We sell electronics kits to schools, and our control course needs a two-wheel self-balancing robot car.
Pupils will build it, tune its balance and then drive it.

1. We expect to sell 2,000 kits a year. Parts and packing labour should cost at most 50 US dollars a kit, cells included.
2. It balances on two wheels, and is steered and tuned from a phone over Bluetooth. Fully loaded, it recovers from a 10 degree lean.
3. It carries 0.5 kg of pupils' project parts on top, on a flat, clear area of at least 110 x 45 mm.
4. It reaches 0.7 m/s on a flat floor, also with nearly empty cells, and passes over a cable cover 15 mm high between its wheels.
5. It runs for 2 hours on a charge at an average draw of 6 W.
6. Ready to run, it fits a storage box 290 wide, 100 deep and 140 mm high, wiring included. Without load it weighs at most 1.2 kg.
7. It uses what our lessons already teach: a controller on the Uno R3 pattern (68.6 x 53.3 mm), an XBee-format radio (two rows of ten pins at 2 mm, 22 mm apart), and an HC-SR04 ultrasonic sensor looking forward (two 16 mm cans, 26 mm apart).
8. Schools charge 18650 cells outside the car, so the cells must come out without tools.
9. Pupils assemble it with hand tools and no soldering. The drives and wiring stay visible to the class.
10. Holding a wheel still must do no damage. Plugging in USB alone must not turn the wheels.
11. It is used in dry classrooms only.
12. We are a small kit maker with hand assembly. The budget allows two moulds at most, and we can't cut gears.

**Design reasoning**

**What a 10 degree lean asks of the wheels**

I plan for a car of 1.0 kg, so 1.5 kg with its load. To stop a lean of 10 degrees growing, the wheels must push the car along at g x tan 10. That takes 1.5 x 9.81 x 0.176 = 2.6 N at the floor. On a 34 mm wheel radius it is 0.044 N m a wheel, and recovery needs more than that.

The bought gearmotor gives 0.18 N m lasting and 0.74 N m at stall. The floor sets the real ceiling. Each wheel carries 1.5 x 9.81 / 2 = 7.4 N, so even with a friction coefficient of 1 it slips at 7.4 x 0.034 = 0.25 N m.

**Speed on nearly empty cells**

The gearmotor has a 30:1 spur gearbox and turns at 320 rpm on 12 V. With a 68 mm tyre that is 1.14 m/s without load. Three cells in series fall to about 9 V when nearly empty, which leaves 0.85 m/s. At 0.7 m/s there is still (0.75 - 0.61) x 0.74 = 0.10 N m a wheel for balancing.

Two cells would be cheaper, but at 6 V they give only 0.57 m/s. A 60:1 gearbox would also give 0.57 m/s, even on a full 12 V.

**Where the cells go**

The two gearmotors lie in line, with their encoders facing each other. The cells could sit on top, which would allow a narrower car. But their 61 x 78 mm holder would leave only about 63 mm of the 124 mm between the screw heads, and the load needs 110.

I therefore hang the holder under the lower deck, between the motors. It clears the encoder discs by 4.5 mm on each side. This sets the track at 230 mm and the width at 256 mm. The holder's open side faces down, so the cells snap out by hand.

**Shaft low, motor high**

The gearbox's output shaft lies 7 mm off its centre. With the shaft at the bottom, the motor sits 7 mm above the axle, and the lowest point of the bracket is 34 + 7 - 21 = 20 mm above the floor. With the shaft at the top, only 6 mm would remain. A 56 mm tyre would leave 14 mm, which also misses the cable cover.

**Two decks, cut from clear sheet**

On a single deck, the controller and the load area side by side need 69 + 110 = 179 mm of the 204 mm between the tyres. The power plug alone is 35 mm long. One behind the other, they need 53 + 45 = 98 mm of the 100 mm depth, and the sonar's cans add 12 mm. So the load gets its own deck above the boards.

The lower deck is 170 x 80 mm and the upper one 140 x 80 mm, both in 4 mm clear acrylic. In 2 mm steel the pair would weigh 374 g against 113 g, and take the car to about 1.26 kg. Thinner steel or aluminium would be light enough, but would hide the wiring. Moulded decks would need more moulds than the budget has. Laser-cut sheet needs none, which also serves the cost aim.

Even if the whole load hung at mid-span, the lower deck would see 7.4 x 115 = 850 N mm, or about 4 MPa.

Brass standoffs 45 mm long part the decks. The shield's top is 28.4 mm above the lower deck and its capacitor adds 14 mm, so 2.6 mm stays free.

**Carrying an overhung wheel**

Each gearmotor bolts to a bent bracket of 3 mm steel under the deck. The wheel hangs on the gearbox's own shaft, which saves an outer bearing. Under the wheel's load alone, the front bush carries 7.4 x 47.25 / 20.25 = 17 N, or 0.4 MPa over its 6 x 8 mm. At the shaft's 5 mm clip groove the bending stress is 7.4 x 22.9 / 12.3 = 14 MPa, or 42 MPa with the notch. Hardened steel endures over 200 MPa.

A brass coupling joins the D-shaped shaft to a 12 mm hexagon socket in the rim. It is turned from hexagon bar, so the hexagon needs no milling.

**Where the two moulds go**

Both moulds go to the wheel, at 4,000 wheels a year. The ABS rim is injection-moulded, with a hexagon socket, spokes and tyre grooves in one piece. The natural rubber tyre is compression-moulded. Its beads are squeezed in the rim's grooves, to hold without glue. A die-cut foam ring supports the crown without air.

**Boards, and a wheel held by hand**

The controller keeps the Uno header pattern. One mounting hole moves by 1.27 mm, so that a screw head clears a header. A shield plugs in above it with the motor bridges, inertial sensor, power switch and radio sockets. Both boards are FR4 and arrive soldered. Their bridges, fuses, diode, inertial sensor and USB socket aren't in the model yet.

A blocked motor can draw 2.8 A, while its plug contacts are rated at 2 A. Each motor has a bridge that limits at 3 A, and a resettable fuse that holds 1.1 A and trips at 1.95 A. A diode lets the battery feed the controller but blocks the way back, so USB can't drive the motors.

**Wires that pupils can follow**

Each motor lead has six wires and a plug at both ends. A 16 x 10 mm slot in the lower deck passes the 13.9 x 4.5 mm plug. The controller stands on 10 mm posts. Its pins reach 1.2 mm below it, which leaves 8.8 mm for a lead in its 5 mm spiral wrap.

The sonar sits on a smoked acrylic plate, held by a tab in each deck. Its four jumpers rise through a window in the upper deck and plug into the shield from above. No cable crosses a moving joint.

**Order of building and service**

1. Standoffs and brackets go on the lower deck.
2. Gearmotors, couplings and wheels follow. The set screws are tightened before the wheels go on.
3. The battery holder goes underneath.
4. The motor leads are laid, and the controller, shield, radio and plugs follow.
5. The sonar plate stands in its slot, and the upper deck traps it.
6. The cells go in last.

Four screws open the car again. The drive screws have a dry locking patch, because liquid thread lock would craze acrylic and ABS.

**Check against the brief**

- Cost: not costed. Parts and packing labour must be priced before release. Sheet decks, a bought gearmotor, no outer wheel bearings and only two moulds serve it.
- Recovery from 10 degrees: to be tested. The lasting torque is four times what holds the lean.
- Phone control: open. The radio is fitted, but firmware and app must still be written.
- Load of 0.5 kg: met for strength. The lower deck's 4 MPa governs, at most 12 MPa beside a hole, against acrylic's 70 MPa. Balancing with it is to be tested.
- Load area: met, 124 x 52 mm clear between the screw heads and ahead of the jumper window. It lies forward of the axle, so the loaded car stands leaning back by a few degrees.
- Speed: to be tested. By calculation it is 0.85 m/s without load at 9 V.
- Cable cover: met, 20 mm clear upright and 19 mm at a lean of 30 degrees.
- Running time: met by calculation, 11.1 V x 2.2 Ah / 6 W = 4 h. Constant driving at rated torque draws 1.9 A and lasts only 1.2 h.
- Size: met, 256 x 84 mm, and about 125 mm high over the jumper loops. Switched off, the car can't stand alone and leans on the box's wall, where it stays under 130 mm high.
- Mass: met, about 1.0 kg of the 1.2 kg: gearmotors 0.32, brackets 0.14, cells 0.14, decks 0.11, the rest about 0.25.
- Lesson modules: met, apart from the controller's moved hole and jack. These stay open until the buyer agrees.
- Cells out without tools: met, they snap out downward, 4 mm clear of the motor shafts.
- Hand tools, no soldering, visible works: met, as long as we solder the power plug to the battery leads before packing.
- Held wheel and USB: provided for in the circuit, to be tested. The bridge's ratings must be checked against its data sheet before release.
- Dry rooms: met. Nothing is sealed.

Some weak spots stay open. The sonar cans stand 4 mm ahead of the decks and can be hit in a forward fall, so they need a bumper. The set screw alone carries the torque from shaft to coupling, and the tyre's grip on the rim is untested. Both must hold the 0.74 N m of a stall, or get a D-shaped bore and a keyed rim. Gearbox backlash, an estimated one degree at the wheel, will show as a small tremble at rest. The spare port headers have no key, so a lead can go on turned round; keyed ones must replace them. The chosen inertial chip is not recommended for new designs and needs a second source.

design.py (build123d, millimetres) builds the pieces and their assembly, and ends with product, the parts list, where each made piece names the folder of its shop programs. Its other words: bodies: what moves as one, the first standing still; joins: how the copies of a body hold; joints: a tree, each at 0 in the pose drawn; flexible: thin and springy; couples: gears, screws, belts and cables; rolls: how it runs on the floor; cables: drawn only; order: each copy with the way it comes from, and how far; show: about six seconds of the product at work; along: threaded on before the wire is fixed; in_place: wound, tied or threaded where it sits; yearly: how many are made in a year; spec: the ratings, loads, sizes and flows of such a product; drives: what moves each axis; tools: tool points with their payload; balances: it walks, flies, swims or balances. Part 1 of 3:

FILE: design.py
"""Two-wheel self-balancing robot car: two acrylic decks on two 30:1 gearmotors, with controller, shield, radio and sonar."""

import functools
import itertools
import math

from build123d import *


SIDES = (-1, 1)  # left, right; the front is -y
ON_BASE = (Align.CENTER, Align.CENTER, Align.MIN)
HANGING = (Align.CENTER, Align.CENTER, Align.MAX)

# Chassis
TRACK = 230
DECK_T = 4
DECK_DEPTH = 80
DECK_CORNER = 5
LOWER_DECK_L = 170
UPPER_DECK_L = 140
POST_L = 45
POST_AF = 5
POST_X, POST_Y = 65, 32.5
BOARD_POST_L = 10
M3_CLEAR = 3.4
BUTTON_HEAD = (5.7, 1.65)  # ISO 7380 M3
COUNTERBORE_D, COUNTERBORE_DEPTH = 6.5, 1.8
LEAD_SLOT = (16, 10)  # passes a PH plug
LEAD_SLOT_X, LEAD_SLOT_Y = 52, 31
JUMPER_WINDOW = (24, 15)
JUMPER_WINDOW_AT = (-7.5, 20)
SLOT_CORNER = 1

# Sensor plate and HC-SR04 sonar
PLATE_W = 50
PLATE_T = 2.5
PLATE_BACK = -32
PLATE_PLAY = 0.3
TAB_W = 10
TAB_SLOT = (10.3, 2.9)
SONAR_HEIGHT = 14.7  # above the lower deck
SONAR_BOARD = (46, 22)
SONAR_HOLES = (42.6, 18)
SONAR_HOLE = 1.8
CAN_D, CAN_L, CAN_PITCH = 16, 12, 26
CAN_MOUTH, CAN_RECESS = 12.6, 3
MESH_PITCH, MESH_WIRE = 0.9, 0.15
CRYSTAL = (10.6, 3.8, 3.5)
CRYSTAL_Y = -7.2
SONAR_PIN_Y = 8.8
SONAR_PIN_SLOT = (10.5, 3)
SONAR_BAR = (9.3, 11.6)  # the header's bar, from and to

# Motor bracket
BRACKET_T = 3
BRACKET_W = 42
BRACKET_BEND_R = 2
BRACKET_RISE = 20  # motor axis to the underside of the foot
BRACKET_FOOT = 41
BRACKET_CORNER = 3
BRACKET_HOLES_IN = (11.5, 36)  # from the gearbox face
BRACKET_HOLE_Y = 17
BRACKET_SLOT_W = 12.3  # passes the gearbox's boss

# Gearmotor GM37-520, bought whole with its encoder; z runs from the motor's face to the wheel, the output lies at -y
GEARBOX_FACE_X = 88
GEARBOX_D = 37
GEARBOX_L = 22
OFFSET = 7
MOUNT_CIRCLE = 31
BOSS_D, BOSS_H, BOSS_FILLET = 12, 4, 0.3
HOUSING_BORE = 35.6  # it centres the base
PILOT_PLAY = 0.02
BASE_T = 3
FRONT_T = 4
PILLAR_D, PILLAR_CIRCLE, PILLAR_ANGLES = 4.8, 30, (90, 210, 330)
PILLAR_SPIGOT = (4, 1.2)  # it clocks the housing on the base
PILLAR_SCREW, PILLAR_SCREW_L, PILLAR_TAP_L = 2.5, 10, 9
PILLAR_CLEAR = 2.8
SEAT_FLOOR = 0.5  # the pins and the rear bush stop on it
PIN_D, PIN_L, PIN_RUN_HOLE = 2, 20, 2.03
FRONT_BUSH = (6, 8, 8)  # bore as sized after pressing, outside, length
BUSH_FLANGE = (10, 0.5)
REAR_BUSH = (3, 5, BASE_T - SEAT_FLOOR)
LEAD_IN = 0.3

# Gear train, 10:25, 10:30 and 10:40, greased for life
MODULE = 0.5
PRESSURE_ANGLE = 20
PINION_TEETH = 10
WHEEL_TEETH = (25, 30, 40)
SHIFT = 0.4  # plus on the pinions, minus on the wheels
BACKLASH = 0.04
FIRST_PIN_ANGLE = 135
MOTOR_PINION_L = 4
PINION_L = 7
SPIGOT_L = 3.6
SPIGOT_BORE = 2.2
GEAR_W, GEAR_BORE = 3, 4
OUTPUT_GEAR_W, OUTPUT_GEAR_BORE = 5, 5
SPACER = (2.2, 4, 4)
END_FLOAT = 0.2

# Output shaft: 6 mm D shaft
SHAFT_D = 6
SHAFT_FLAT = 5.5
SHAFT_OUT = 16
FLAT_L = 12
RUNNING_PLAY = 0.03
SHAFT_NECK_D = 4.8
CLIP = (5, 11, 0.7)  # DIN 6799: groove, outside, thickness
CLIP_GROOVE_W = 0.8
SHAFT_FLOAT = 0.1

# Motor, size 520
MOTOR_D = 33
MOTOR_CAN_L = 19
MOTOR_CAP_L = 4
MOTOR_WALL = 1
MOTOR_BOSS_D, MOTOR_BOSS_H = 7, 2.5
MOTOR_SCREW_PITCH = 17
MOTOR_SHAFT_D = 2
MOTOR_TAIL = 32.5
MOTOR_BUSH = (2.03, 5, 3)
ROTOR_D, ROTOR_L, ROTOR_Z = 22.4, 8, -13.5
AIR_GAP = 0.4
COMMUTATOR_D, COMMUTATOR_Z = 5, (-19.8, -15.6)
BRUSH_Z = -18.4
TERMINAL_R, TERMINAL_END = 11.5, 29.5
TERMINAL = (1.8, 0.3)
LUG = (2.4, 3)
SOLDER_CONE = (2.2, 2.6)  # radius and height, where a terminal passes the encoder board

# Encoder
ENCODER_D = 29
ENCODER_GAP = 0.4
ENCODER_BORE = 7.4
DISC_D, DISC_T, DISC_Z = 14, 3.5, -31
HALL_R, HALL_SPREAD = 8.4, 53.2  # three and a quarter periods of eleven apart
ENCODER_SOCKET_X = 9
CHIP = (1.6, 0.8, 0.6)  # size 0603
ENCODER_CHIPS = [(-0.6, 6.8, 0), (-0.6, -6.8, 0), (-8.4, 3.7, 53), (-8.4, -3.9, 127), (4.6, 7.4, 90), (4.6, -7.4, 90), (-9.4, 0, 90)]  # x, y, angle
ENCODER_LAMP_AT = (-11.6, 0)

# Coupling: 12 mm wheel hexagon
COUPLING_GAP = 4
COUPLING_L = 20
COUPLING_D = 11
HEX_AF, HEX_L = 12, 7
SET_SCREW_AT = 5.5
WHEEL_SCREW = 4
FLAT_ANGLE = -110  # the flat's turn from the top

# Rim and tyre; z runs outward from the wheel's mid-plane
TYRE_D = 68
RIM_W = 25
LIP_D, LIP_T = 52.4, 1.3
BARREL_D, BARREL_WALL = 50, 1.6
RIB_Z, RIB_T = 7.2, 1.1
SPOKES = 10
SPOKE_W, SPOKE_T = 3.8, 3
SPOKE_CHANNEL = (1.5, 1.4, 12.5, 21.5)  # in each spoke's back: width, depth, and from and to which radius
WINDOW_D, WINDOW_CORNER = 46, 0.7
LEDGE_D, LEDGE_DEPTH = 48.4, 1.2
HUB_D, HUB_WEB, SOCKET_DEPTH, SOCKET_PLAY = 17, 2.5, 5, 0.15
HUB_CUP_D, HUB_CUP_Z = 9.6, 5
WHEEL_SCREW_HOLE = 4.3
MOULD_DRAFT = 1
TYRE_STRETCH = 1.2  # 2.4 % on the rim
BEAD_SQUEEZE = 0.2  # on each flank of its groove; this grip carries the motor's torque
TREADS = 24
TREAD_DEPTH = 1.1
TYRE_WALL = 1.8
SIPE_W = 0.9
SIDE_RINGS, SIDE_RING_W, SIDE_RING_DEPTH = (28.3, 29, 29.7), 0.4, 0.25  # fine grooves round each sidewall
SEAM_W, SEAM_H = 0.6, 0.6  # round the middle, between the blocks
CENTRE_BLOCK = [(-2.5, 3.8), (5, 3.8), (7, -0.5), (5.6, -3.6), (3.4, 0.9), (-1.4, 0.9)]  # across, round
CENTRE_SIPE = [(-1, 2.4), (4.1, 2.4), (5.4, -0.4)]
SHOULDER_BLOCK = [(14, 3.9), (8.5, 3.9), (7.3, 1.3), (8.3, -3), (9.4, -3.9), (14, -3.9)]
SHOULDER_SIPE = [(11.4, 2.4), (9.3, 2.4), (8.8, 1.1), (9.6, -2.3), (11.4, -2.3)]
SHOULDER_NOTCH = [(10.8, 0), (14.5, 0)]
SHOULDER_LEAD = 2.8  # round the tyre, ahead of its centre block
INSERT_W, INSERT_BORE, INSERT_SQUEEZE = 12, 48.5, 0.4

# Battery holder for three 18650 cells
HOLDER = (61, 78, 19)
HOLDER_FLOOR, HOLDER_END = 1.8, 2
HOLDER_RECESS_D, HOLDER_RECESS = 8.4, 0.8
HOLDER_PLATE_T = 0.3
LEAD_WAY = (-28.2, 2.9)  # the red lead lies in this corner of the tray
LEAD_EXIT_Y = 27.5
MINUS_LUG_X, MINUS_WAY_Y = 11.8, 36  # the black lead lies at the foot of the rear wall, inside
RIVET_D, RIVET_BUTTON = 2.6, 1
CELL_D, CELL_L, CELL_PITCH = 18.4, 68, 20  # 18650 with its protection board
CELL_BAY = 18.7
SPRING_FREE = 9
SPRING_WIRE = 0.7

# Boards: Arduino Uno R3 outline and headers, USB end to the right
BOARD_T = 1.6
PITCH = 2.54
UNO_END = 38
UNO_W = 53.34
UNO_OUTLINE = [(0, 0), (66.04, 0), (66.04, 2.54), (68.58, 5.08), (68.58, 37.85), (66.04, 40.39), (66.04, 51.82), (64.52, UNO_W), (0, UNO_W)]
UNO_HOLES = [(13.97, 2.54), (13.97, 50.8), (66.04, 7.62), (66.04, 35.56)]  # the second stands 1.27 off the Uno's, so that a screw head clears the header
UNO_HOLE_D = 3.2
SHIELD_X = (-33, 40.5)
SHIELD_CORNER = 1.5
STACK_GAP = 15.2
HEADER_H, HEADER_W, HEADER_PIN = 8.5, 2.5, 0.64
STACK_PIN_IN = 4.7
TAIL, PIN_ROOT = 2.8, 1.2
PH_PITCH, PH_W, PH_H, PH_BACK, PH_MOUTH = 2, 13.9, 4.8, 1.35, 6.25  # JST PH, six ways
PH_CAVITY = (12.7, 5, 3.6)
PH_PLUG_OUT = 2
JACK_W, JACK_H, JACK_AXIS, JACK_MOUTH, JACK_BACK = 9, 11, 6.5, 13.7, 0.7  # for a 5.5 x 2.1 plug
PLUG_L, PLUG_SLEEVE = 35.5, 9
SWITCH_TRAVEL = 4
RESET_AT, RESET_BODY, RESET_CAP = (33, -22), (5.2, 5.2, 1.5), (2.4, 1.2)
XBEE_PITCH, XBEE_ROWS, XBEE_SOCKET_H, XBEE_BAR_H = 2, 22, 4.3, 2
XBEE_X = -30
RADIO_T = 1.2
JUMPER_L, SONAR_PLUG_L = 14, 12.7

# Wiring
WIRE_D = 1.2
POWER_WIRE_D = 1.4
BUNDLE_R, LOOSE_R = 1.2, 2
WRAP_BORE, WRAP_T, WRAP_PITCH, WRAP_W = 3.6, 0.7, 9, 7.4


def polar(radius, angle):
    return radius * math.cos(math.radians(angle)), radius * math.sin(math.radians(angle))


def bearing(start, end):
    return math.degrees(math.atan2(end[1] - start[1], end[0] - start[0]))


def slope(angle):
    return math.tan(math.radians(angle))


# Heights
AXLE_Z = TYRE_D / 2
MOTOR_Z = AXLE_Z + OFFSET
LOWER_DECK_Z = MOTOR_Z + BRACKET_RISE + BRACKET_T
FLOOR_Z = LOWER_DECK_Z + DECK_T
UPPER_DECK_Z = FLOOR_Z + POST_L
CONTROLLER_Z = FLOOR_Z + BOARD_POST_L
SHIELD_Z = CONTROLLER_Z + BOARD_T + STACK_GAP

# Gear centres and levels
CENTRES = [MODULE * (PINION_TEETH + teeth) / 2 for teeth in WHEEL_TEETH]
OUTPUT_AT = (0, -OFFSET)
FIRST_PIN = polar(CENTRES[0], FIRST_PIN_ANGLE)
PIN_SPAN = math.dist(OUTPUT_AT, FIRST_PIN)
SECOND_PIN_ANGLE = bearing(OUTPUT_AT, FIRST_PIN) - math.degrees(math.acos((CENTRES[2] ** 2 + PIN_SPAN ** 2 - CENTRES[1] ** 2) / (2 * CENTRES[2] * PIN_SPAN)))
SECOND_PIN = (polar(CENTRES[2], SECOND_PIN_ANGLE)[0], polar(CENTRES[2], SECOND_PIN_ANGLE)[1] - OFFSET)
GEAR_PINS = (FIRST_PIN, SECOND_PIN)
FRONT_Z = GEARBOX_L - FRONT_T
LOW_GEAR_Z = BASE_T + END_FLOAT
HIGH_GEAR_Z = LOW_GEAR_Z + SPACER[2]
THRUST_Z = FRONT_Z - BUSH_FLANGE[1] - SHAFT_FLOAT
OUTPUT_GEAR_Z = THRUST_Z - OUTPUT_GEAR_W
CLIP_Z = GEARBOX_L + BOSS_H + SHAFT_FLOAT
SHAFT_START = SEAT_FLOOR + LEAD_IN
SHAFT_NECK_Z = BASE_T + 2 * END_FLOAT
SHAFT_END = GEARBOX_L + BOSS_H + SHAFT_OUT
COUPLING_Z = GEARBOX_L + BRACKET_T + COUPLING_GAP
COUPLING_BORE_L = SHAFT_END - COUPLING_Z  # the shaft's end stops on the bore's floor
PILLARS = [polar(PILLAR_CIRCLE / 2, angle) for angle in PILLAR_ANGLES]
MOUNT_HOLES = [polar(MOUNT_CIRCLE / 2, 60 * k) for k in range(6)]
MOTOR_SCREWS = [(side * MOTOR_SCREW_PITCH / 2, 0) for side in SIDES]
MOTOR_REAR = -MOTOR_CAN_L - MOTOR_CAP_L
COUNTERSUNK = {2.5: 4.7, 3: 5.5}  # ISO 7046 heads, across their rim
COUNTERSINK = {2.5: 5.5, 3: 6.3}  # ISO 15065, 90 degrees; the heads lie flush in it
SINK = 0.2  # heads in a face that something lies on go this much deeper

# Hole patterns in the decks
POSTS = [(i * POST_X, j * POST_Y) for i in SIDES for j in SIDES]
BRACKET_BOLTS = [(side * (GEARBOX_FACE_X - inward), j * BRACKET_HOLE_Y) for side in SIDES for inward in BRACKET_HOLES_IN for j in SIDES]
HOLDER_BOLTS = [(side * CELL_PITCH, 0) for side in SIDES]  # under the outer cells
SONAR_BOLTS = [(i * SONAR_HOLES[0] / 2, j * SONAR_HOLES[1] / 2) for i in SIDES for j in SIDES]
CELL_Z = HOLDER_FLOOR + CELL_BAY / 2
HOLDER_INSIDE = HOLDER[1] / 2 - HOLDER_END
SPRING_L = 2 * (HOLDER_INSIDE - HOLDER_PLATE_T) - RIVET_BUTTON - CELL_L


def uno(along, across):
    """A place on the Uno's drawing, in the boards' coordinates."""
    return UNO_END - along, UNO_W / 2 - across


def row(count, pitch, hole, y=0):
    return [(k * pitch, y, hole) for k in range(count)]


# Pins of the leaded parts, from pin 1: x, y, hole
PINS = {
    "header 10": row(10, PITCH, 1), "header 8": row(8, PITCH, 1), "header 6": row(6, PITCH, 1), "header 4": row(4, PITCH, 1),
    "programming header": [(k // 2 * PITCH, k % 2 * PITCH, 1) for k in range(6)],
    "radio socket": row(10, XBEE_PITCH, 0.8),
    "motor socket": row(6, PH_PITCH, 0.75),
    "jack": [(0, 0, 1.6), (0, -6, 1.6), (4.7, -3, 1.6)],
    "button": [(0, 0, 1), (4.5, 0, 1), (-1.25, -2.49, 1.3), (5.76, -2.49, 1.3)],
    "power switch": row(3, 4.7, 1.5),
    "radio switch": row(3, 2.5, 0.9) + row(3, 2.5, 0.9, 2.5),
    "buzzer": row(2, 7.6, 1),
    "capacitor": row(2, 3.5, 0.8),
    "hall": row(3, 1.27, 0.75),
    "terminal": [(0, 0, 2.2)],
}
# Leaded parts of each board: kind, place of pin 1, angle
UNO_HEADERS = {"J1": ("header 10", uno(18.8, 50.8), 180), "J2": ("header 8", uno(45.72, 50.8), 180), "J3": ("header 8", uno(27.94, 2.54), 180), "J4": ("header 6", uno(50.8, 2.54), 180)}
CONTROLLER_PARTS = {
    **UNO_HEADERS,
    "J5": ("jack", (27.3, 16.5), 90),  # further in than the Uno's, to clear a screw head
    "J6": ("programming header", uno(63.63, 30.48), 90),
}
SHIELD_PARTS = {
    **UNO_HEADERS,
    "J5": ("jack", (30.3, 19.5), 90),
    "J6": ("motor socket", (34.8, -1.3), 90),
    "J7": ("motor socket", (34.8, -16.5), 90),
    "J8": ("radio socket", (XBEE_X, -XBEE_ROWS / 2), 0),
    "J9": ("radio socket", (XBEE_X, XBEE_ROWS / 2), 0),
    "J10": ("header 4", (-30.3, -24.1), 90),
    "J11": ("header 4", (-30.3, 16.5), 90),
    "SW1": ("power switch", (24.5, 22.5), 180),
    "SW2": ("button", (32.2, -23.6), 180),
    "SW3": ("radio switch", (-30.5, 2.5), -90),
    "BZ1": ("buzzer", (22.5, -15.3), 90),
    "C1": ("capacitor", (11, 13.5), 180),
}
HALL_ANGLES = (180 - HALL_SPREAD, 180 + HALL_SPREAD)
ENCODER_PARTS = {
    "J1": ("motor socket", (ENCODER_SOCKET_X, -2.5 * PH_PITCH), 90),
    **{f"U{k + 1}": ("hall", tuple(a + b for a, b in zip(polar(HALL_R, angle), polar(1.27, angle - 90))), angle + 90) for k, angle in enumerate(HALL_ANGLES)},
}
TERMINALS = [(0, side * TERMINAL_R) for side in SIDES]
BOARD_POSTS = [uno(*hole) for hole in UNO_HOLES]


def seat(part):
    """Where a leaded part stands on its board."""
    kind, (x, y), angle = part
    return Location((x, y, BOARD_T), (0, 0, angle))


def pin_holes(parts):
    """x, y and diameter of the holes for these leaded parts."""
    return [(*tuple((seat(part) * Pos(x, y)).position)[:2], d) for part in parts.values() for x, y, d in PINS[part[0]]]


def turned(profile):
    """A body of revolution about z from (radius, z) corners."""
    with BuildPart() as body:
        with BuildSketch(Plane.XZ):
            Polygon(*profile, align=None)
        revolve(axis=Axis.Z)
    return body.part


def ring(bore, outside, length):
    with BuildPart() as body:
        Cylinder(outside / 2, length, align=ON_BASE)
        Cylinder(bore / 2, length, align=ON_BASE, mode=Mode.SUBTRACT)
    return body.part


# ---------------------------------------------------------------- chassis


def make_lower_deck():
    with BuildPart() as deck:
        with BuildSketch():
            RectangleRounded(LOWER_DECK_L, DECK_DEPTH, DECK_CORNER)
            with Locations(*POSTS, *BRACKET_BOLTS, *BOARD_POSTS, *HOLDER_BOLTS):
                Circle(M3_CLEAR / 2, mode=Mode.SUBTRACT)
            with Locations(*[(side * LEAD_SLOT_X, side * LEAD_SLOT_Y) for side in SIDES]):
                RectangleRounded(*LEAD_SLOT, SLOT_CORNER, mode=Mode.SUBTRACT)
            with Locations((0, PLATE_BACK - PLATE_T / 2)):
                Rectangle(*TAB_SLOT, mode=Mode.SUBTRACT)
        extrude(amount=DECK_T)
        with Locations(*[Location((x, y, 0), (180, 0, 0)) for x, y in BOARD_POSTS]):  # flat seats, which don't wedge the acrylic; the battery holder covers them
            CounterBoreHole(M3_CLEAR / 2, COUNTERBORE_D / 2, COUNTERBORE_DEPTH, DECK_T)
    return deck.part


def make_upper_deck():
    with BuildPart() as deck:
        with BuildSketch():
            RectangleRounded(UPPER_DECK_L, DECK_DEPTH, DECK_CORNER)
            with Locations(*POSTS):
                Circle(M3_CLEAR / 2, mode=Mode.SUBTRACT)
            with Locations(JUMPER_WINDOW_AT):
                RectangleRounded(*JUMPER_WINDOW, SLOT_CORNER, mode=Mode.SUBTRACT)
            with Locations((0, PLATE_BACK - PLATE_T / 2)):
                Rectangle(*TAB_SLOT, mode=Mode.SUBTRACT)
        extrude(amount=DECK_T)
    return deck.part


def make_sensor_plate():
    """Stands on the lower deck, with a tab in each deck; the origin lies between the cans."""
    height = POST_L - PLATE_PLAY
    with BuildPart() as plate:
        with BuildSketch():
            with Locations((0, height / 2 - SONAR_HEIGHT)):
                Rectangle(PLATE_W, height)
                Rectangle(TAB_W, height + 2 * DECK_T - PLATE_PLAY)
            with GridLocations(CAN_PITCH, 0, 2, 1):
                Circle((CAN_D + PLATE_PLAY) / 2, mode=Mode.SUBTRACT)
            with Locations(*SONAR_BOLTS):
                Circle(SONAR_HOLE / 2, mode=Mode.SUBTRACT)
            with Locations((0, CRYSTAL_Y)):
                SlotOverall(CRYSTAL[0] + 2 * PLATE_PLAY, CRYSTAL[1] + 2 * PLATE_PLAY, mode=Mode.SUBTRACT)
            with Locations((0, SONAR_PIN_Y)):
                SlotOverall(*SONAR_PIN_SLOT, mode=Mode.SUBTRACT)
        extrude(amount=PLATE_T)
    return plate.part


def make_motor_bracket():
    """The gearbox seats on z = 0; the foot reaches back over it. The slot takes the boss either way up."""
    bend_start = BRACKET_RISE - BRACKET_BEND_R
    with BuildPart() as bracket:
        with BuildSketch():
            with BuildLine():
                Polyline((-BRACKET_W / 2, 0), (-BRACKET_W / 2, bend_start), (BRACKET_W / 2, bend_start), (BRACKET_W / 2, 0))
                ThreePointArc((BRACKET_W / 2, 0), (0, -BRACKET_W / 2), (-BRACKET_W / 2, 0))
            make_face()
            SlotCenterToCenter(2 * OFFSET, BRACKET_SLOT_W, rotation=90, mode=Mode.SUBTRACT)
        extrude(amount=BRACKET_T)
        end_face = bracket.faces().sort_by(Axis.Y)[-1]
        revolve(end_face, Axis((0, bend_start, -BRACKET_BEND_R), (-1, 0, 0)), 90)
        with BuildSketch(Plane.XZ.offset(-BRACKET_RISE)) as foot:
            with Locations((0, -BRACKET_BEND_R)):
                Rectangle(BRACKET_W, BRACKET_FOOT - BRACKET_BEND_R, align=(Align.CENTER, Align.MAX))
            fillet(foot.vertices().group_by(Axis.Y)[0], BRACKET_CORNER)
            with Locations(*[(j * BRACKET_HOLE_Y, -inward) for inward in BRACKET_HOLES_IN for j in SIDES]):
                Circle(M3_CLEAR / 2, mode=Mode.SUBTRACT)
        extrude(amount=-BRACKET_T)
        with Locations(*[(x, y, BRACKET_T) for x, y in MOUNT_HOLES]):
            CounterSinkHole(M3_CLEAR / 2, COUNTERSINK[3] / 2, BRACKET_T, 90)
    return bracket.part


def standoff(length, thread_depth):
    with BuildPart() as post:
        with BuildSketch():
            RegularPolygon(POST_AF / 2, 6, major_radius=False)
        extrude(amount=length)
        Cylinder(1.5, thread_depth, align=ON_BASE, mode=Mode.SUBTRACT)
        with Locations((0, 0, length)):
            Cylinder(1.5, thread_depth, align=HANGING, mode=Mode.SUBTRACT)
    return post.part


def make_deck_standoff():
    return standoff(POST_L, 8)


def make_board_standoff():
    return standoff(BOARD_POST_L, BOARD_POST_L / 2)


# ---------------------------------------------------------------- gearmotor (bought): gearbox, laid out as such units are


def tip_diameter(teeth):
    return MODULE * (teeth + 2 + 2 * tooth_shift(teeth))


def tooth_shift(teeth):
    return SHIFT if teeth == PINION_TEETH else -SHIFT


def involute_outline(teeth):
    """The section of a spur gear, with a tooth on +x."""
    pressure, shift, pitch = math.radians(PRESSURE_ANGLE), tooth_shift(teeth), MODULE * teeth / 2
    base, tip, root = pitch * math.cos(pressure), tip_diameter(teeth) / 2, pitch - MODULE * (1.25 - shift)
    involute = lambda angle: math.tan(angle) - angle
    at_base = (MODULE * (math.pi / 2 + 2 * shift * math.tan(pressure)) - BACKLASH) / (2 * pitch) + involute(pressure)
    half = lambda radius: math.degrees(at_base - involute(math.acos(min(base / radius, 1))))
    start = max(base, root)
    radii = [start + (tip - start) * (k / 5) ** 1.5 for k in range(6)]
    with BuildSketch() as tooth:
        with BuildLine():
            for side in SIDES:
                Spline(*[polar(radius, side * half(radius)) for radius in radii])
                Line(polar(root - MODULE, side * half(start)), polar(start, side * half(start)))
            ThreePointArc(polar(tip, -half(tip)), (tip, 0), polar(tip, half(tip)))
            Line(*[polar(root - MODULE, side * half(start)) for side in SIDES])
        make_face()
    with BuildSketch() as outline:
        Circle(root)
        with PolarLocations(0, teeth):
            add(tooth.sketch)
    return outline.sketch


def spur_gear(teeth, width, bore):
    with BuildPart() as gear:
        extrude(involute_outline(teeth), amount=width, dir=(0, 0, 1))
        with Locations((0, 0, width)):
            CounterSinkHole(bore / 2, bore / 2 + LEAD_IN, width, 90)
    return gear.part


def make_motor_pinion():
    return spur_gear(PINION_TEETH, MOTOR_PINION_L, MOTOR_SHAFT_D)


def make_stage_pinion():
    """Bronze, to run on a hardened pin; its steel gear is pressed on the spigot, against the teeth. The bore is relieved where the press fit closes it."""
    spigot = GEAR_BORE / 2
    with BuildPart() as pinion:
        add(turned([(0, 0), (spigot - LEAD_IN, 0), (spigot, LEAD_IN), (spigot, SPIGOT_L), (0, SPIGOT_L)]))
        with BuildSketch(Plane.XY.offset(SPIGOT_L)):
            add(involute_outline(PINION_TEETH))
        extrude(amount=PINION_L)
        with Locations(Rot(180, 0, 0)):
            Hole(PIN_RUN_HOLE / 2)
            CounterSinkHole(SPIGOT_BORE / 2, PIN_RUN_HOLE / 2 + LEAD_IN, SPIGOT_L, 90)
    return pinion.part


def make_first_gear():
    return spur_gear(WHEEL_TEETH[0], GEAR_W, GEAR_BORE)


def make_second_gear():
    return spur_gear(WHEEL_TEETH[1], GEAR_W, GEAR_BORE)


def make_output_gear():
    return spur_gear(WHEEL_TEETH[2], OUTPUT_GEAR_W, OUTPUT_GEAR_BORE)


# Rear journal, neck, gear seat and main journal of the output shaft: diameter, from, to
SHAFT_STEPS = [(REAR_BUSH[0] - RUNNING_PLAY, SHAFT_START, SHAFT_NECK_Z), (SHAFT_NECK_D, SHAFT_NECK_Z, OUTPUT_GEAR_Z), (OUTPUT_GEAR_BORE, OUTPUT_GEAR_Z, THRUST_Z), (SHAFT_D - RUNNING_PLAY, THRUST_Z, SHAFT_END)]


def make_output_shaft():
    with BuildPart() as shaft:
        for d, start, end in SHAFT_STEPS:
            with Locations((0, 0, start)):
                Cylinder(d / 2, end - start, align=ON_BASE)
        ends = shaft.edges().filter_by(GeomType.CIRCLE).sort_by(Axis.Z)
        chamfer([ends[0], ends[-1]], LEAD_IN)
        with Locations((0, 0, CLIP_Z)):
            add(ring(CLIP[0], 2 * SHAFT_D, CLIP_GROOVE_W), mode=Mode.SUBTRACT)
        with Locations((0, SHAFT_FLAT - SHAFT_D / 2, SHAFT_END)):
            Box(SHAFT_D, SHAFT_D, FLAT_L, align=(Align.CENTER, Align.MIN, Align.MAX), mode=Mode.SUBTRACT)
    return shaft.part


def make_gearbox_base():
    """A disc on the motor's face that closes the housing's mouth, with three pillars that the housing is screwed down on."""
    spigot_d, spigot_l = PILLAR_SPIGOT
    with BuildPart() as base:
        Cylinder((HOUSING_BORE - PILOT_PLAY) / 2, BASE_T, align=ON_BASE)
        chamfer(base.edges().filter_by(GeomType.CIRCLE), LEAD_IN)
        with Locations(*[(x, y, BASE_T) for x, y in PILLARS]):
            Cylinder(PILLAR_D / 2, FRONT_Z - BASE_T, align=ON_BASE)
            Cylinder((spigot_d - PILOT_PLAY) / 2, FRONT_Z - BASE_T + spigot_l, align=ON_BASE)
        with Locations(*[(x, y, FRONT_Z + spigot_l) for x, y in PILLARS]):
            Hole(PILLAR_SCREW / 2, PILLAR_TAP_L)
        with Locations(Rot(180, 0, 0)):
            CounterSinkHole(MOTOR_BOSS_D / 2, MOTOR_BOSS_D / 2 + LEAD_IN, BASE_T, 90)
        with Locations((0, 0, BASE_T)):
            with Locations(OUTPUT_AT):
                CounterSinkHole(REAR_BUSH[1] / 2, REAR_BUSH[1] / 2 + LEAD_IN, BASE_T - SEAT_FLOOR, 90)
            with Locations(*GEAR_PINS):
                CounterSinkHole(PIN_D / 2, PIN_D / 2 + LEAD_IN, BASE_T - SEAT_FLOOR, 90)
            with Locations(*MOTOR_SCREWS):
                CounterSinkHole(M3_CLEAR / 2, COUNTERSINK[3] / 2 + SINK, BASE_T, 90)
    return base.part


def make_gearbox_housing():
    """A cup in one piece, with the mounting face and the output boss."""
    spigot_d, spigot_l = PILLAR_SPIGOT
    inside = lambda x, y: Location((x, y, FRONT_Z), (180, 0, 0))
    with BuildPart() as housing:
        Cylinder(GEARBOX_D / 2, GEARBOX_L, align=ON_BASE)
        chamfer(housing.edges().sort_by(Axis.Z)[-1], LEAD_IN)
        with Locations((*OUTPUT_AT, GEARBOX_L)):
            Cylinder(BOSS_D / 2, BOSS_H, align=ON_BASE)
        fillet(housing.edges().sort_by(Axis.Z)[-1], BOSS_FILLET)
        with Locations(Rot(180, 0, 0)):
            CounterSinkHole(HOUSING_BORE / 2, HOUSING_BORE / 2 + LEAD_IN, FRONT_Z, 90)
        with Locations(inside(*OUTPUT_AT)):
            CounterSinkHole(FRONT_BUSH[1] / 2, FRONT_BUSH[1] / 2 + LEAD_IN, FRONT_BUSH[2], 90)
        with Locations(*[inside(*pin) for pin in GEAR_PINS]):
            CounterSinkHole(PIN_RUN_HOLE / 2, PIN_D / 2 + LEAD_IN, FRONT_T - 2 * SEAT_FLOOR, 90)
        with Locations(*[inside(*pillar) for pillar in PILLARS]):
            CounterSinkHole(spigot_d / 2, spigot_d / 2 + END_FLOAT, spigot_l + END_FLOAT, 90)
        with Locations((0, 0, GEARBOX_L)):
            with Locations(*MOUNT_HOLES):
                Hole(1.5, FRONT_T)
            with Locations(*PILLARS):
                CounterSinkHole(PILLAR_CLEAR / 2, COUNTERSINK[PILLAR_SCREW] / 2 + SINK, FRONT_T, 90)
    return housing.part


def make_front_bush():
    """Its flange stops on the housing, and takes the output gear's thrust."""
    flange_d, flange_t = BUSH_FLANGE
    with BuildPart() as bush:
        add(ring(*FRONT_BUSH))
        with Locations((0, 0, -flange_t)):
            add(ring(FRONT_BUSH[0], flange_d, flange_t))
    return bush.part


def make_gear_pin():
    with BuildPart() as pin:
        Cylinder(PIN_D / 2, PIN_L, align=ON_BASE)
        chamfer(pin.edges().filter_by(GeomType.CIRCLE), 0.2)
    return pin.part


def make_e_clip():
    groove, outside, thickness = CLIP
    with BuildPart() as clip:
        with BuildSketch():
            Circle(outside / 2)
            Circle(groove / 2, mode=Mode.SUBTRACT)
            Polygon((0, -0.4 * groove), (0.3 * outside, -0.4 * groove), (outside, -0.5 * outside), (outside, 0.5 * outside), (0.3 * outside, 0.4 * groove), (0, 0.4 * groove), align=None, mode=Mode.SUBTRACT)
        extrude(amount=thickness)
    return clip.part


# ---------------------------------------------------------------- gearmotor (bought): motor and encoder


def make_motor_can():
    outside, inside = MOTOR_D / 2, MOTOR_D / 2 - MOTOR_WALL
    with BuildPart() as can:
        Cylinder(outside, MOTOR_CAN_L, align=HANGING)
        fillet(can.edges().sort_by(Axis.Z)[-1], MOTOR_WALL)
        Cylinder(MOTOR_BOSS_D / 2 - 0.02, MOTOR_BOSS_H, align=ON_BASE)
        with Locations((0, 0, -MOTOR_WALL)):
            Cylinder(inside, MOTOR_CAN_L, align=HANGING, mode=Mode.SUBTRACT)
            Cylinder(MOTOR_BUSH[1] / 2, MOTOR_BUSH[2], align=ON_BASE, mode=Mode.SUBTRACT)
        with Locations(*MOTOR_SCREWS):
            Cylinder(2.3, 3.2, align=HANGING)  # drawn collars for the M3 threads
            Hole(1.5)
        Hole(1.5)
        with Locations((0, 0, -MOTOR_CAN_L)):
            Box(MOTOR_D, *LUG, align=(Align.MIN, Align.CENTER, Align.MIN), mode=Mode.SUBTRACT)  # the notch that keys the end cap
            for angle in (-55, 55):
                Box(2 * MOTOR_D, 1, 1.2, rotation=(0, 0, angle), align=ON_BASE, mode=Mode.SUBTRACT)  # staking slits
    return can.part


def make_motor_magnet():
    inside, outside = ROTOR_D / 2 + AIR_GAP, MOTOR_D / 2 - MOTOR_WALL
    with BuildPart() as magnet:
        with BuildSketch(Plane.XZ):
            with Locations((inside, ROTOR_Z - 1.5)):
                Rectangle(outside - inside, ROTOR_L + 3, align=(Align.MIN, Align.MIN))
        revolve(axis=Axis.Z, revolution_arc=130)
    return magnet.part


def make_motor_end_cap():
    outside, inside = MOTOR_D / 2, MOTOR_D / 2 - MOTOR_WALL
    bush_end = MOTOR_REAR + 1 - MOTOR_BUSH[2]
    with BuildPart() as cap:
        add(turned([(outside, -MOTOR_CAN_L), (inside, -MOTOR_CAN_L), (inside, 1.5 - MOTOR_CAN_L), (inside - 1.2, 1.5 - MOTOR_CAN_L), (inside - 1.2, -MOTOR_CAN_L - 1.2),
                    (1.5, -MOTOR_CAN_L - 1.2), (1.5, MOTOR_REAR + 1), (MOTOR_BUSH[1] / 2, MOTOR_REAR + 1), (MOTOR_BUSH[1] / 2, bush_end), (3.5, bush_end), (3.5, MOTOR_REAR + 1),
                    (inside - 0.5, MOTOR_REAR + 1), (inside - 0.5, MOTOR_REAR), (outside - 0.5, MOTOR_REAR), (outside, MOTOR_REAR + 0.5)]))
        with BuildSketch(Plane.XY.offset(-MOTOR_CAN_L)):  # key lug
            Circle(outside)
            Circle(inside - 0.6, mode=Mode.SUBTRACT)
            Rectangle(MOTOR_D, LUG[0], align=(Align.MIN, Align.CENTER), mode=Mode.INTERSECT)
        extrude(amount=LUG[1])
        with Locations(*[(x, y, MOTOR_REAR - ENCODER_GAP) for x, y in TERMINALS]):  # posts that carry the encoder board
            Box(4.5, 3.5, 1 + ENCODER_GAP, align=ON_BASE)
            Box(*TERMINAL, 2 * MOTOR_CAP_L, align=ON_BASE, mode=Mode.SUBTRACT)
    return cap.part


def make_motor_terminal():
    """Solder tag and brush spring in one strip."""
    width, thickness = TERMINAL
    with BuildPart() as terminal:
        with Locations((0, TERMINAL_R, -TERMINAL_END)):
            Box(width, thickness, TERMINAL_END + BRUSH_Z + 1, align=ON_BASE)
        with Locations((0, COMMUTATOR_D / 2 + 3, BRUSH_Z + 1)):
            Box(width, TERMINAL_R - COMMUTATOR_D / 2 - 3, thickness, align=(Align.CENTER, Align.MIN, Align.MAX))
    return terminal.part


def make_motor_brush():
    with BuildPart() as brush:
        with Locations((0, COMMUTATOR_D / 2, BRUSH_Z)):
            Box(2.4, 3, 2.2, align=(Align.CENTER, Align.MIN, Align.CENTER))
    return brush.part


def make_motor_rotor():
    """Shaft and three-pole stack."""
    with BuildPart() as rotor:
        with BuildSketch(Plane.XY.offset(ROTOR_Z)):
            Circle(ROTOR_D / 2)
            Circle(ROTOR_D / 2 - 1.6, mode=Mode.SUBTRACT)
            with PolarLocations(ROTOR_D / 2, 3, 60):
                Rectangle(5, 2.2, mode=Mode.SUBTRACT)
            with PolarLocations(ROTOR_D / 4 - 0.5, 3):
                Rectangle(ROTOR_D / 2 - 1, 3)
            Circle(2.8)
        extrude(amount=ROTOR_L)
        with Locations((0, 0, -MOTOR_TAIL)):
            Cylinder(MOTOR_SHAFT_D / 2, MOTOR_TAIL + LOW_GEAR_Z + MOTOR_PINION_L, align=ON_BASE)
    return rotor.part


def make_motor_winding():
    with BuildPart() as winding:
        for angle in (0, 120, 240):
            with BuildSketch(Plane(origin=(*polar(3, angle), ROTOR_Z + ROTOR_L / 2), x_dir=(*polar(1, angle + 90), 0), z_dir=(*polar(1, angle), 0))):
                RectangleRounded(7.6, ROTOR_L + 3.8, 2)
                Rectangle(3, ROTOR_L, mode=Mode.SUBTRACT)
            extrude(amount=5.6)
    return winding.part


def make_motor_commutator():
    with BuildPart() as commutator:
        with Locations((0, 0, COMMUTATOR_Z[0])):
            add(ring(MOTOR_SHAFT_D, COMMUTATOR_D, COMMUTATOR_Z[1] - COMMUTATOR_Z[0]))
            with PolarLocations(COMMUTATOR_D / 2, 3):
                Box(1, 0.3, 10, mode=Mode.SUBTRACT)
    return commutator.part


def make_magnet_disc():
    with BuildPart() as disc:
        Cylinder(DISC_D / 2, DISC_T, align=ON_BASE)
        chamfer(disc.edges().filter_by(GeomType.CIRCLE), LEAD_IN)
        Cylinder(2.5, DISC_T + 1.5, align=ON_BASE)
        Hole(MOTOR_SHAFT_D / 2)
    return disc.part


def make_hall_sensor():
    """TO-92S, standing on its legs."""
    with BuildPart() as sensor:
        add(legs("hall", 0.4, above=2.6))
        with BuildSketch(Plane.XY.offset(2.6)):
            with Locations((1.27, 0)):
                Trapezoid(4, 1.5, 70)
        extrude(amount=3.2)
    return sensor.part


def make_encoder_solder():
    """The joints of the motor's terminals."""
    radius, height = SOLDER_CONE
    with BuildPart() as solder:
        with Locations(*[(x, y, BOARD_T) for x, y in TERMINALS]):
            Cone(radius, TERMINAL[0] / 2 + 0.1, height, align=ON_BASE)
            Box(*TERMINAL, height, align=ON_BASE, mode=Mode.SUBTRACT)
    return solder.part


def board_chips(places):
    with BuildPart() as chips:
        with Locations(*[Location((x, y, BOARD_T), (0, 0, angle)) for x, y, angle in places]):
            Box(*CHIP, align=ON_BASE)
    return chips.part


# ---------------------------------------------------------------- wheel


def make_hex_coupling():
    corner = HEX_AF / 2 / math.cos(math.radians(30))
    cone = (corner - COUPLING_D / 2) * slope(30)
    with BuildPart() as coupling:
        with BuildSketch():
            RegularPolygon(corner, 6)
        extrude(amount=COUPLING_L)
        add(turned([(0, 0), (COUPLING_D / 2 - LEAD_IN, 0), (COUPLING_D / 2, LEAD_IN), (COUPLING_D / 2, COUPLING_L - HEX_L), (corner + 0.1, COUPLING_L - HEX_L + cone),
                    (corner + 0.1, COUPLING_L - cone), (COUPLING_D / 2, COUPLING_L), (0, COUPLING_L)]), mode=Mode.INTERSECT)
        add(turned([(0, 0), (SHAFT_D / 2 + LEAD_IN, 0), (SHAFT_D / 2, LEAD_IN), (SHAFT_D / 2, COUPLING_BORE_L), (WHEEL_SCREW / 2, COUPLING_BORE_L), (WHEEL_SCREW / 2, COUPLING_L), (0, COUPLING_L)]), mode=Mode.SUBTRACT)
        with Locations(Location((0, 0, SET_SCREW_AT), (-90, 0, 0))):
            Cylinder(WHEEL_SCREW / 2, COUPLING_D, align=ON_BASE, mode=Mode.SUBTRACT)
    return coupling.part


# The spokes dish from the rim's face down to the hub: radius, z
SPOKE_FACE = [(HUB_CUP_D / 2 + 1.4, HUB_CUP_Z), (12.5, 9.6), (WINDOW_D / 2 - 1, RIM_W / 2 - 0.3)]
SPOKE_BACK = [(HUB_D / 2, HUB_WEB), (14, 10 - SPOKE_T), (BARREL_D / 2 - BARREL_WALL - 0.2, RIM_W / 2 - SPOKE_T - 0.3)]
BARREL_MOUTH = SPOKE_BACK[-1][0] + (SPOKE_BACK[-1][1] + RIM_W / 2) * slope(MOULD_DRAFT)
HUB_END_R = HUB_D / 2 - (HUB_WEB + SOCKET_DEPTH) * slope(MOULD_DRAFT)
# Rib, bead groove and lip on one side of the barrel, from the middle outward
BEAD_SEAT = [(BARREL_D / 2, RIB_Z - 0.1), (LIP_D / 2 - 0.1, RIB_Z), (LIP_D / 2 - 0.1, RIB_Z + RIB_T), (BARREL_D / 2, RIB_Z + RIB_T + 0.1),
             (BARREL_D / 2, RIM_W / 2 - LIP_T - 0.1), (LIP_D / 2, RIM_W / 2 - LIP_T), (LIP_D / 2, RIM_W / 2 - 0.4)]
BARREL_OUTSIDE = [(r, -z) for r, z in BEAD_SEAT[::-1]] + BEAD_SEAT


def spoke_windows(diameter, floor):
    """The ten openings between the spokes, out to this diameter and down to this level, drafted toward the outer face."""
    apex = SPOKE_W / 2 / math.sin(math.pi / SPOKES)
    with BuildPart() as window:
        for z in (RIM_W / 2, floor):
            inset = (RIM_W / 2 - z) * slope(MOULD_DRAFT)
            tip = apex + inset / math.sin(math.pi / SPOKES)
            with BuildSketch(Plane.XY.offset(z)) as opening:
                Polygon((tip, 0), *[(tip + RIM_W, side * RIM_W * slope(180 / SPOKES)) for side in SIDES], align=None)
                Circle(diameter / 2 - inset, mode=Mode.INTERSECT)
                fillet(opening.vertices(), WINDOW_CORNER - inset)
        loft(ruled=True)
    with BuildPart() as windows:
        with PolarLocations(0, SPOKES):
            add(window.part)
    return windows.part


def spoke_channels():
    """They hollow the spokes from behind, and leave a rib along each edge."""
    width, depth, start, end = SPOKE_CHANNEL
    with BuildPart() as reach:
        with BuildSketch(Plane.XZ):
            with BuildLine():
                back = ThreePointArc(*[(r, z + depth) for r, z in SPOKE_BACK])
                Polyline(back @ 1, (SPOKE_BACK[-1][0], 0), (SPOKE_BACK[0][0], 0), back @ 0)
            make_face()
        revolve(axis=Axis.Z)
    with BuildPart() as channel:
        with BuildSketch(Plane.XY.offset(HUB_WEB)):
            with Locations(((start + end) / 2, 0)):
                SlotOverall(end - start, width)
        extrude(amount=RIM_W / 2, taper=MOULD_DRAFT)
        add(reach.part, rotation=(0, 0, 180), mode=Mode.INTERSECT)
    with BuildPart() as channels:
        with PolarLocations(0, SPOKES, 180 / SPOKES):
            add(channel.part)
    return channels.part


def hex_socket():
    """Takes the coupling's 12 mm hexagon, with a lead-in."""
    with BuildPart() as socket:
        for z, play in ((0, 0), (0.6 - SOCKET_DEPTH, 0.08), (-SOCKET_DEPTH, 0.7)):
            with BuildSketch(Plane.XY.offset(z)):
                RegularPolygon((HEX_AF + SOCKET_PLAY + play) / 2, 6, major_radius=False)
        loft(ruled=True)
    return socket.part


def make_rim():
    with BuildPart() as rim:
        with BuildSketch(Plane.XZ):
            with BuildLine():
                Polyline(SPOKE_BACK[0], (HUB_END_R, -SOCKET_DEPTH), (WHEEL_SCREW_HOLE / 2, -SOCKET_DEPTH), (WHEEL_SCREW_HOLE / 2, HUB_WEB), (HUB_CUP_D / 2 - 0.4, HUB_WEB), (HUB_CUP_D / 2, HUB_CUP_Z), SPOKE_FACE[0])
                ThreePointArc(*SPOKE_FACE)
                Polyline(SPOKE_FACE[-1], (WINDOW_D / 2 + 0.6, RIM_W / 2 - 0.3), (WINDOW_D / 2 + 0.9, RIM_W / 2), (LIP_D / 2 - 0.4, RIM_W / 2), *BARREL_OUTSIDE[::-1],
                         (LIP_D / 2 - 0.4, -RIM_W / 2), (BARREL_MOUTH + 0.4, -RIM_W / 2), (BARREL_MOUTH, 0.4 - RIM_W / 2), SPOKE_BACK[-1])
                ThreePointArc(*SPOKE_BACK)
            make_face()
        revolve(axis=Axis.Z)
        add(spoke_windows(WINDOW_D, HUB_WEB), mode=Mode.SUBTRACT)
        add(spoke_windows(LEDGE_D, RIM_W / 2 - LEDGE_DEPTH), mode=Mode.SUBTRACT)
        add(spoke_channels(), mode=Mode.SUBTRACT)
        add(hex_socket(), mode=Mode.SUBTRACT)
    return rim.part


# Half the tyre's section: radius, z
BEAD_R = (BARREL_D - TYRE_STRETCH) / 2
CROWN_R = TYRE_D / 2 - TREAD_DEPTH
LINING_R = CROWN_R - TYRE_WALL
BEAD_Z = (RIB_Z + RIB_T - BEAD_SQUEEZE, RIM_W / 2 - LIP_T + BEAD_SQUEEZE)
TYRE_BEAD = [(BEAD_R, BEAD_Z[0] + 0.1), (BEAD_R, BEAD_Z[1] - 0.1), (LIP_D / 2 + 0.1, BEAD_Z[1]), (LIP_D / 2 + 0.1, 12.4)]
TYRE_SIDE = [(27.6, 12.6), (27.8, 12.9), (30.2, 13), (31.4, 12.7), (CROWN_R - 0.2, 10.6)]
TYRE_LINING = [(LINING_R, 7.2), (LINING_R - 0.7, 10), (29.4, 10.9), (27.6, 10.6), (26.4, BEAD_Z[0])]
TREAD_EDGE = [(TYRE_D / 2, 7.15), (TYRE_D / 2 - 0.5, 11.1), (TYRE_D / 2 - 1.2, 12.2), (31.2, 12.6)]


def both_sides(corners):
    return [(r, -z) for r, z in corners[::-1]] + list(corners)


def tread_block(outline, sipes, lead):
    """One block with its sipes, as a prism that stands on the carcass, lead mm round the tyre."""
    angle = math.degrees(lead / (TYRE_D / 2))
    with BuildPart() as block:
        with BuildSketch(Plane(origin=(*polar(TYRE_D / 2 + 1, angle), 0), x_dir=(0, 0, -1), z_dir=(*polar(1, angle), 0))):
            with BuildLine():
                Polyline(*outline, close=True)
            make_face()
            for sipe in sipes:
                with BuildLine():
                    Polyline(*sipe)
                    offset(amount=SIPE_W / 2, kind=Kind.INTERSECTION)
                make_face(mode=Mode.SUBTRACT)
        extrude(amount=-5, dir=(*polar(1, angle), 0))
    return block.part


@functools.cache
def make_tyre():
    with BuildPart() as band:  # the room that the blocks fill
        with BuildSketch(Plane.XZ):
            with BuildLine():
                for side in SIDES:
                    crown, *shoulder = [(r, side * z) for r, z in TREAD_EDGE]
                    TangentArc(crown, shoulder[0], tangent=(0, side))
                    ThreePointArc(*shoulder)
                    Line(shoulder[-1], (LINING_R + 0.5, 0))
                Line(*both_sides(TREAD_EDGE[:1]))
            make_face()
        revolve(axis=Axis.Z)
    with BuildPart() as repeat:
        add(tread_block(CENTRE_BLOCK, [CENTRE_SIPE], 0))
        add(tread_block(SHOULDER_BLOCK, [SHOULDER_SIPE, SHOULDER_NOTCH], SHOULDER_LEAD))
        add(repeat.part.rotate(Axis.X, 180))
        add(band.part, rotation=(0, 0, 180), mode=Mode.INTERSECT)
    with BuildPart() as tyre:
        with BuildSketch(Plane.XZ):
            Polygon(*both_sides(TYRE_LINING + TYRE_BEAD + TYRE_SIDE), align=None)
            with Locations(*both_sides([(radius, TYRE_SIDE[2][1]) for radius in SIDE_RINGS])):
                Rectangle(SIDE_RING_W, 2 * SIDE_RING_DEPTH, mode=Mode.SUBTRACT)
            with Locations((TYRE_SIDE[-1][0], 0)):
                Rectangle(2 * SEAM_H, SEAM_W)
        revolve(axis=Axis.Z)
        add([repeat.part.rotate(Axis.Z, (k + 0.5) * 360 / TREADS, transform=True) for k in range(TREADS)])
    return tyre.part


def make_tyre_insert():
    return ring(INSERT_BORE, 2 * LINING_R + INSERT_SQUEEZE, INSERT_W)

# ---------------------------------------------------------------- battery holder (bought), open side up


def make_holder_tray():
    width, length, height = HOLDER
    cells = [(k * CELL_PITCH, CELL_Z) for k in (-1, 0, 1)]
    with BuildPart() as tray:
        with BuildSketch(Plane.XZ) as end:
            Rectangle(width, height, align=(Align.CENTER, Align.MIN))
            fillet(end.vertices().group_by(Axis.Y)[-1], 4.5)
            fillet(end.vertices().group_by(Axis.Y)[0], 1.5)
        extrude(amount=length / 2, both=True)
        fillet(tray.faces().filter_by(Plane.XZ).edges(), 0.6)
        with BuildSketch(Plane.XZ):
            with Locations(*cells):
                Circle(CELL_BAY / 2)
                Rectangle(CELL_D - 0.6, height, align=(Align.CENTER, Align.MIN))  # the lips snap over the cells
        extrude(amount=HOLDER_INSIDE, both=True, mode=Mode.SUBTRACT)
        with Locations(*[(0, end * (HOLDER_INSIDE - 2), CELL_Z - 5) for end in SIDES]):  # room for the links
            Box(2 * CELL_PITCH, 4, height, align=ON_BASE, mode=Mode.SUBTRACT)
        with Locations((LEAD_WAY[0] - 1.1, 0, HOLDER_FLOOR)):  # the red lead's way, and its window
            Box(5, 2 * HOLDER_INSIDE, 5, align=(Align.MIN, Align.CENTER, Align.MIN), mode=Mode.SUBTRACT)
        with Locations((-width / 2, LEAD_EXIT_Y - 2, LEAD_WAY[1])):
            Box(4, 6, 2, mode=Mode.SUBTRACT)
        with Locations((CELL_PITCH, HOLDER_INSIDE, HOLDER_FLOOR)):  # the black lead's way, and the hole that grips it
            Box(CELL_PITCH - LEAD_WAY[0], 2.5, 5, align=(Align.MAX, Align.MAX, Align.MIN), mode=Mode.SUBTRACT)
        with Locations((-width / 2, MINUS_WAY_Y, LEAD_WAY[1])):
            Cylinder(POWER_WIRE_D / 2 + 0.05, 4, rotation=(0, 90, 0), mode=Mode.SUBTRACT)
        with BuildSketch(Plane.YZ):  # room for fingers
            with Locations((0, height)):
                Trapezoid(length - 24, 4, 35, rotation=180, align=(Align.CENTER, Align.MIN))
        extrude(amount=width, both=True, mode=Mode.SUBTRACT)
        for side in SIDES:
            with BuildSketch(Plane.XZ.offset(side * length / 2)):
                with Locations(*cells):
                    Circle(HOLDER_RECESS_D / 2)
            extrude(amount=HOLDER_RECESS, both=True, mode=Mode.SUBTRACT)
            with BuildSketch(Plane.XZ.offset(side * length / 2)):
                with Locations(*cells):
                    Circle(RIVET_D / 2)
                with Locations(*[(j * CELL_PITCH / 2, CELL_Z) for j in SIDES]):
                    Rectangle(1.6, 8)
            extrude(amount=HOLDER_END, both=True, mode=Mode.SUBTRACT)
        with Locations(*[(x, y, HOLDER_FLOOR) for x, y in HOLDER_BOLTS]):
            CounterSinkHole(M3_CLEAR / 2, COUNTERSINK[3] / 2 + SINK, HOLDER_FLOOR, 90)
    return tray.part


def holder_contact(cell, end):
    """On the inside of an end wall, with z toward the cell."""
    return Location((cell * CELL_PITCH, end * HOLDER_INSIDE, CELL_Z), (90 * end, 0, 0))


# Cell (-1, 0, 1) and end (-1 front, 1 rear) of each spring and rivet; the cells lie in series
HOLDER_SPRINGS = [(1, 1), (0, -1), (-1, 1)]
HOLDER_RIVETS = [(1, -1), (-1, -1), (1, 1), (0, 1), (-1, 1)]


def make_holder_plates():
    """Two links between neighbouring cells, and a tag for each lead."""
    with BuildPart() as plates:
        for cell, end, reach in ((0.5, -1, CELL_PITCH), (-0.5, 1, CELL_PITCH), (1, 1, 0), (-1, -1, 0)):
            with BuildSketch(Plane(holder_contact(cell, end))):
                with Locations((-reach / 2, 0), (reach / 2, 0)):
                    Circle(5.6)
                Rectangle(reach + 1, 1.6)
                with Locations((-reach / 2, 0), (reach / 2, 0)):
                    Circle(RIVET_D / 2, mode=Mode.SUBTRACT)
            extrude(amount=HOLDER_PLATE_T)
        for end, tip in ((-1, LEAD_WAY[0]), (1, MINUS_LUG_X)):  # solder lugs of the plus and minus tags
            with BuildSketch(Plane.XZ.offset(-end * HOLDER_INSIDE)):
                with BuildLine():
                    Line((tip, LEAD_WAY[1]), (end * CELL_PITCH - 3, CELL_Z - 3))
                    offset(amount=0.9)
                make_face()
            extrude(amount=HOLDER_PLATE_T, dir=(0, -end, 0))
    return plates.part


def make_holder_rivet():
    """A contact button inside, split into six petals outside."""
    outside = HOLDER_RECESS - HOLDER_END
    with BuildPart() as rivet:
        add(turned([(0, HOLDER_PLATE_T + RIVET_BUTTON), (2.2, HOLDER_PLATE_T + RIVET_BUTTON), (3, HOLDER_PLATE_T), (RIVET_D / 2, HOLDER_PLATE_T), (RIVET_D / 2, outside - 0.6), (0.9, outside - 0.6), (0.9, 0), (0, 0)]))
        with BuildSketch(Plane.XY.offset(outside)):
            with PolarLocations(2.05, 6):
                SlotOverall(2, 1.5)
        extrude(amount=-0.7)
    return rivet.part


def make_holder_spring():
    """Conical, with a flat turn at each end; the cell presses it down from its free length."""
    rise, turns, steps = SPRING_L - SPRING_WIRE, 3.5, 42
    height = lambda turn: HOLDER_PLATE_T + SPRING_WIRE / 2 + rise * (1 - math.cos(math.pi * min(max(turn - 0.5, 0) / (turns - 1), 1))) / 2
    with BuildPart() as spring:
        with BuildLine() as coil:
            Spline(*[(*polar(5.2 - 0.9 * turn, 360 * turn), height(turn)) for turn in (turns * k / steps for k in range(steps + 1))])
        path = coil.wire()
        with BuildSketch(Plane(path @ 0, z_dir=path % 0)):
            Circle(SPRING_WIRE / 2)
        sweep(path=path, is_frenet=True)
    return spring.part


def make_cell():
    return turned([(0, 0), (CELL_D / 2 - 0.4, 0), (CELL_D / 2, 0.5), (CELL_D / 2, CELL_L - 1.7), (CELL_D / 2 - 0.4, CELL_L - 1.2), (3.3, CELL_L - 1.2), (3.3, CELL_L), (0, CELL_L)])


# ---------------------------------------------------------------- circuit boards


def bare_board(outline, holes):
    with BuildPart() as board:
        with BuildSketch():
            add(outline)
            for d in sorted({hole[2] for hole in holes}):
                with Locations(*[(x, y) for x, y, size in holes if size == d]):
                    Circle(d / 2, mode=Mode.SUBTRACT)
        extrude(amount=BOARD_T)
    return board.part


def make_controller_board():
    with BuildSketch() as outline:
        Polygon(*[uno(*corner) for corner in UNO_OUTLINE], align=None)
    return bare_board(outline.sketch, pin_holes(CONTROLLER_PARTS) + [(x, y, UNO_HOLE_D) for x, y in BOARD_POSTS])


def make_shield_board():
    with BuildSketch() as outline:
        with Locations((sum(SHIELD_X) / 2, 0)):
            RectangleRounded(SHIELD_X[1] - SHIELD_X[0], UNO_W, SHIELD_CORNER)
    return bare_board(outline.sketch, pin_holes(SHIELD_PARTS))


def make_encoder_board():
    with BuildSketch() as outline:
        Circle(ENCODER_D / 2)
    return bare_board(outline.sketch, pin_holes(ENCODER_PARTS) + [(x, y, PINS["terminal"][0][2]) for x, y in TERMINALS] + [(0, 0, ENCODER_BORE)])


# ---------------------------------------------------------------- leaded parts and plugs (bought); z = 0 is the board's top, pin 1 the origin


def pin_places(kind):
    return [(x, y) for x, y, hole in PINS[kind]]


def legs(kind, side, below=TAIL, above=0):
    with BuildPart() as pins:
        with Locations(*[(x, y, -below) for x, y in pin_places(kind)]):
            Box(side, side, below + above, align=ON_BASE)
    return pins.part


def socket_strip(kind, width, height, pin, depth):
    (first, _), (second, _), *_, (last, _) = pin_places(kind)
    with BuildPart() as strip:
        with Locations((last / 2, 0)):
            Box(last + second - first, width, height, align=ON_BASE)
        with Locations(*[(x, y, height) for x, y in pin_places(kind)]):
            Box(pin - 0.02, pin - 0.02, depth, align=HANGING, mode=Mode.SUBTRACT)  # the contact springs grip the pin
            Box(2 * pin, 2 * pin, 0.5, align=HANGING, mode=Mode.SUBTRACT)
        add(legs(kind, pin - 0.02, above=PIN_ROOT), mode=Mode.SUBTRACT)
    return strip.part


def header_strip(ways):
    return socket_strip(f"header {ways}", HEADER_W, HEADER_H, HEADER_PIN, STACK_PIN_IN)


def header_tails(ways):
    return legs(f"header {ways}", HEADER_PIN, above=PIN_ROOT)


def stacking_pins(ways):
    return legs(f"header {ways}", HEADER_PIN, BOARD_T + STACK_GAP - HEADER_H + STACK_PIN_IN, PIN_ROOT)


def pin_bar(kind):
    with BuildPart() as bar:
        with BuildSketch():
            with Locations(*pin_places(kind)):
                RectangleRounded(PITCH + 0.2, PITCH + 0.2, 0.7)
                Rectangle(HEADER_PIN - 0.02, HEADER_PIN - 0.02, mode=Mode.SUBTRACT)
        extrude(amount=HEADER_W)
    return bar.part


def make_motor_socket():
    """JST PH, side entry; the mouth faces -y."""
    with BuildPart() as socket:
        with Locations((2.5 * PH_PITCH, -PH_MOUTH, PH_H / 2)):
            Box(PH_W, PH_MOUTH + PH_BACK, PH_H, align=(Align.CENTER, Align.MIN, Align.CENTER))
            Box(*PH_CAVITY, align=(Align.CENTER, Align.MIN, Align.CENTER), mode=Mode.SUBTRACT)
            Box(6.6, 3.4, PH_H / 2, align=(Align.CENTER, Align.MIN, Align.MIN), mode=Mode.SUBTRACT)  # keyway
    return socket.part


def make_motor_plug():
    width, depth, height = PH_CAVITY
    with BuildPart() as plug:
        with Locations((2.5 * PH_PITCH, -PH_MOUTH, PH_H / 2)):
            Box(width + 0.02, depth, height + 0.02, align=(Align.CENTER, Align.MIN, Align.CENTER))
            Box(PH_W, PH_PLUG_OUT, PH_H - 0.3, align=(Align.CENTER, Align.MAX, Align.CENTER))
            Box(6.2, 3, PH_H / 2 - 0.15, align=(Align.CENTER, Align.MIN, Align.MIN))  # key
        with Locations(*[(x, -PH_MOUTH - PH_PLUG_OUT, PH_H / 2) for x, y in pin_places("motor socket")]):
            Box(1.5, 2, 2, mode=Mode.SUBTRACT)
    return plug.part
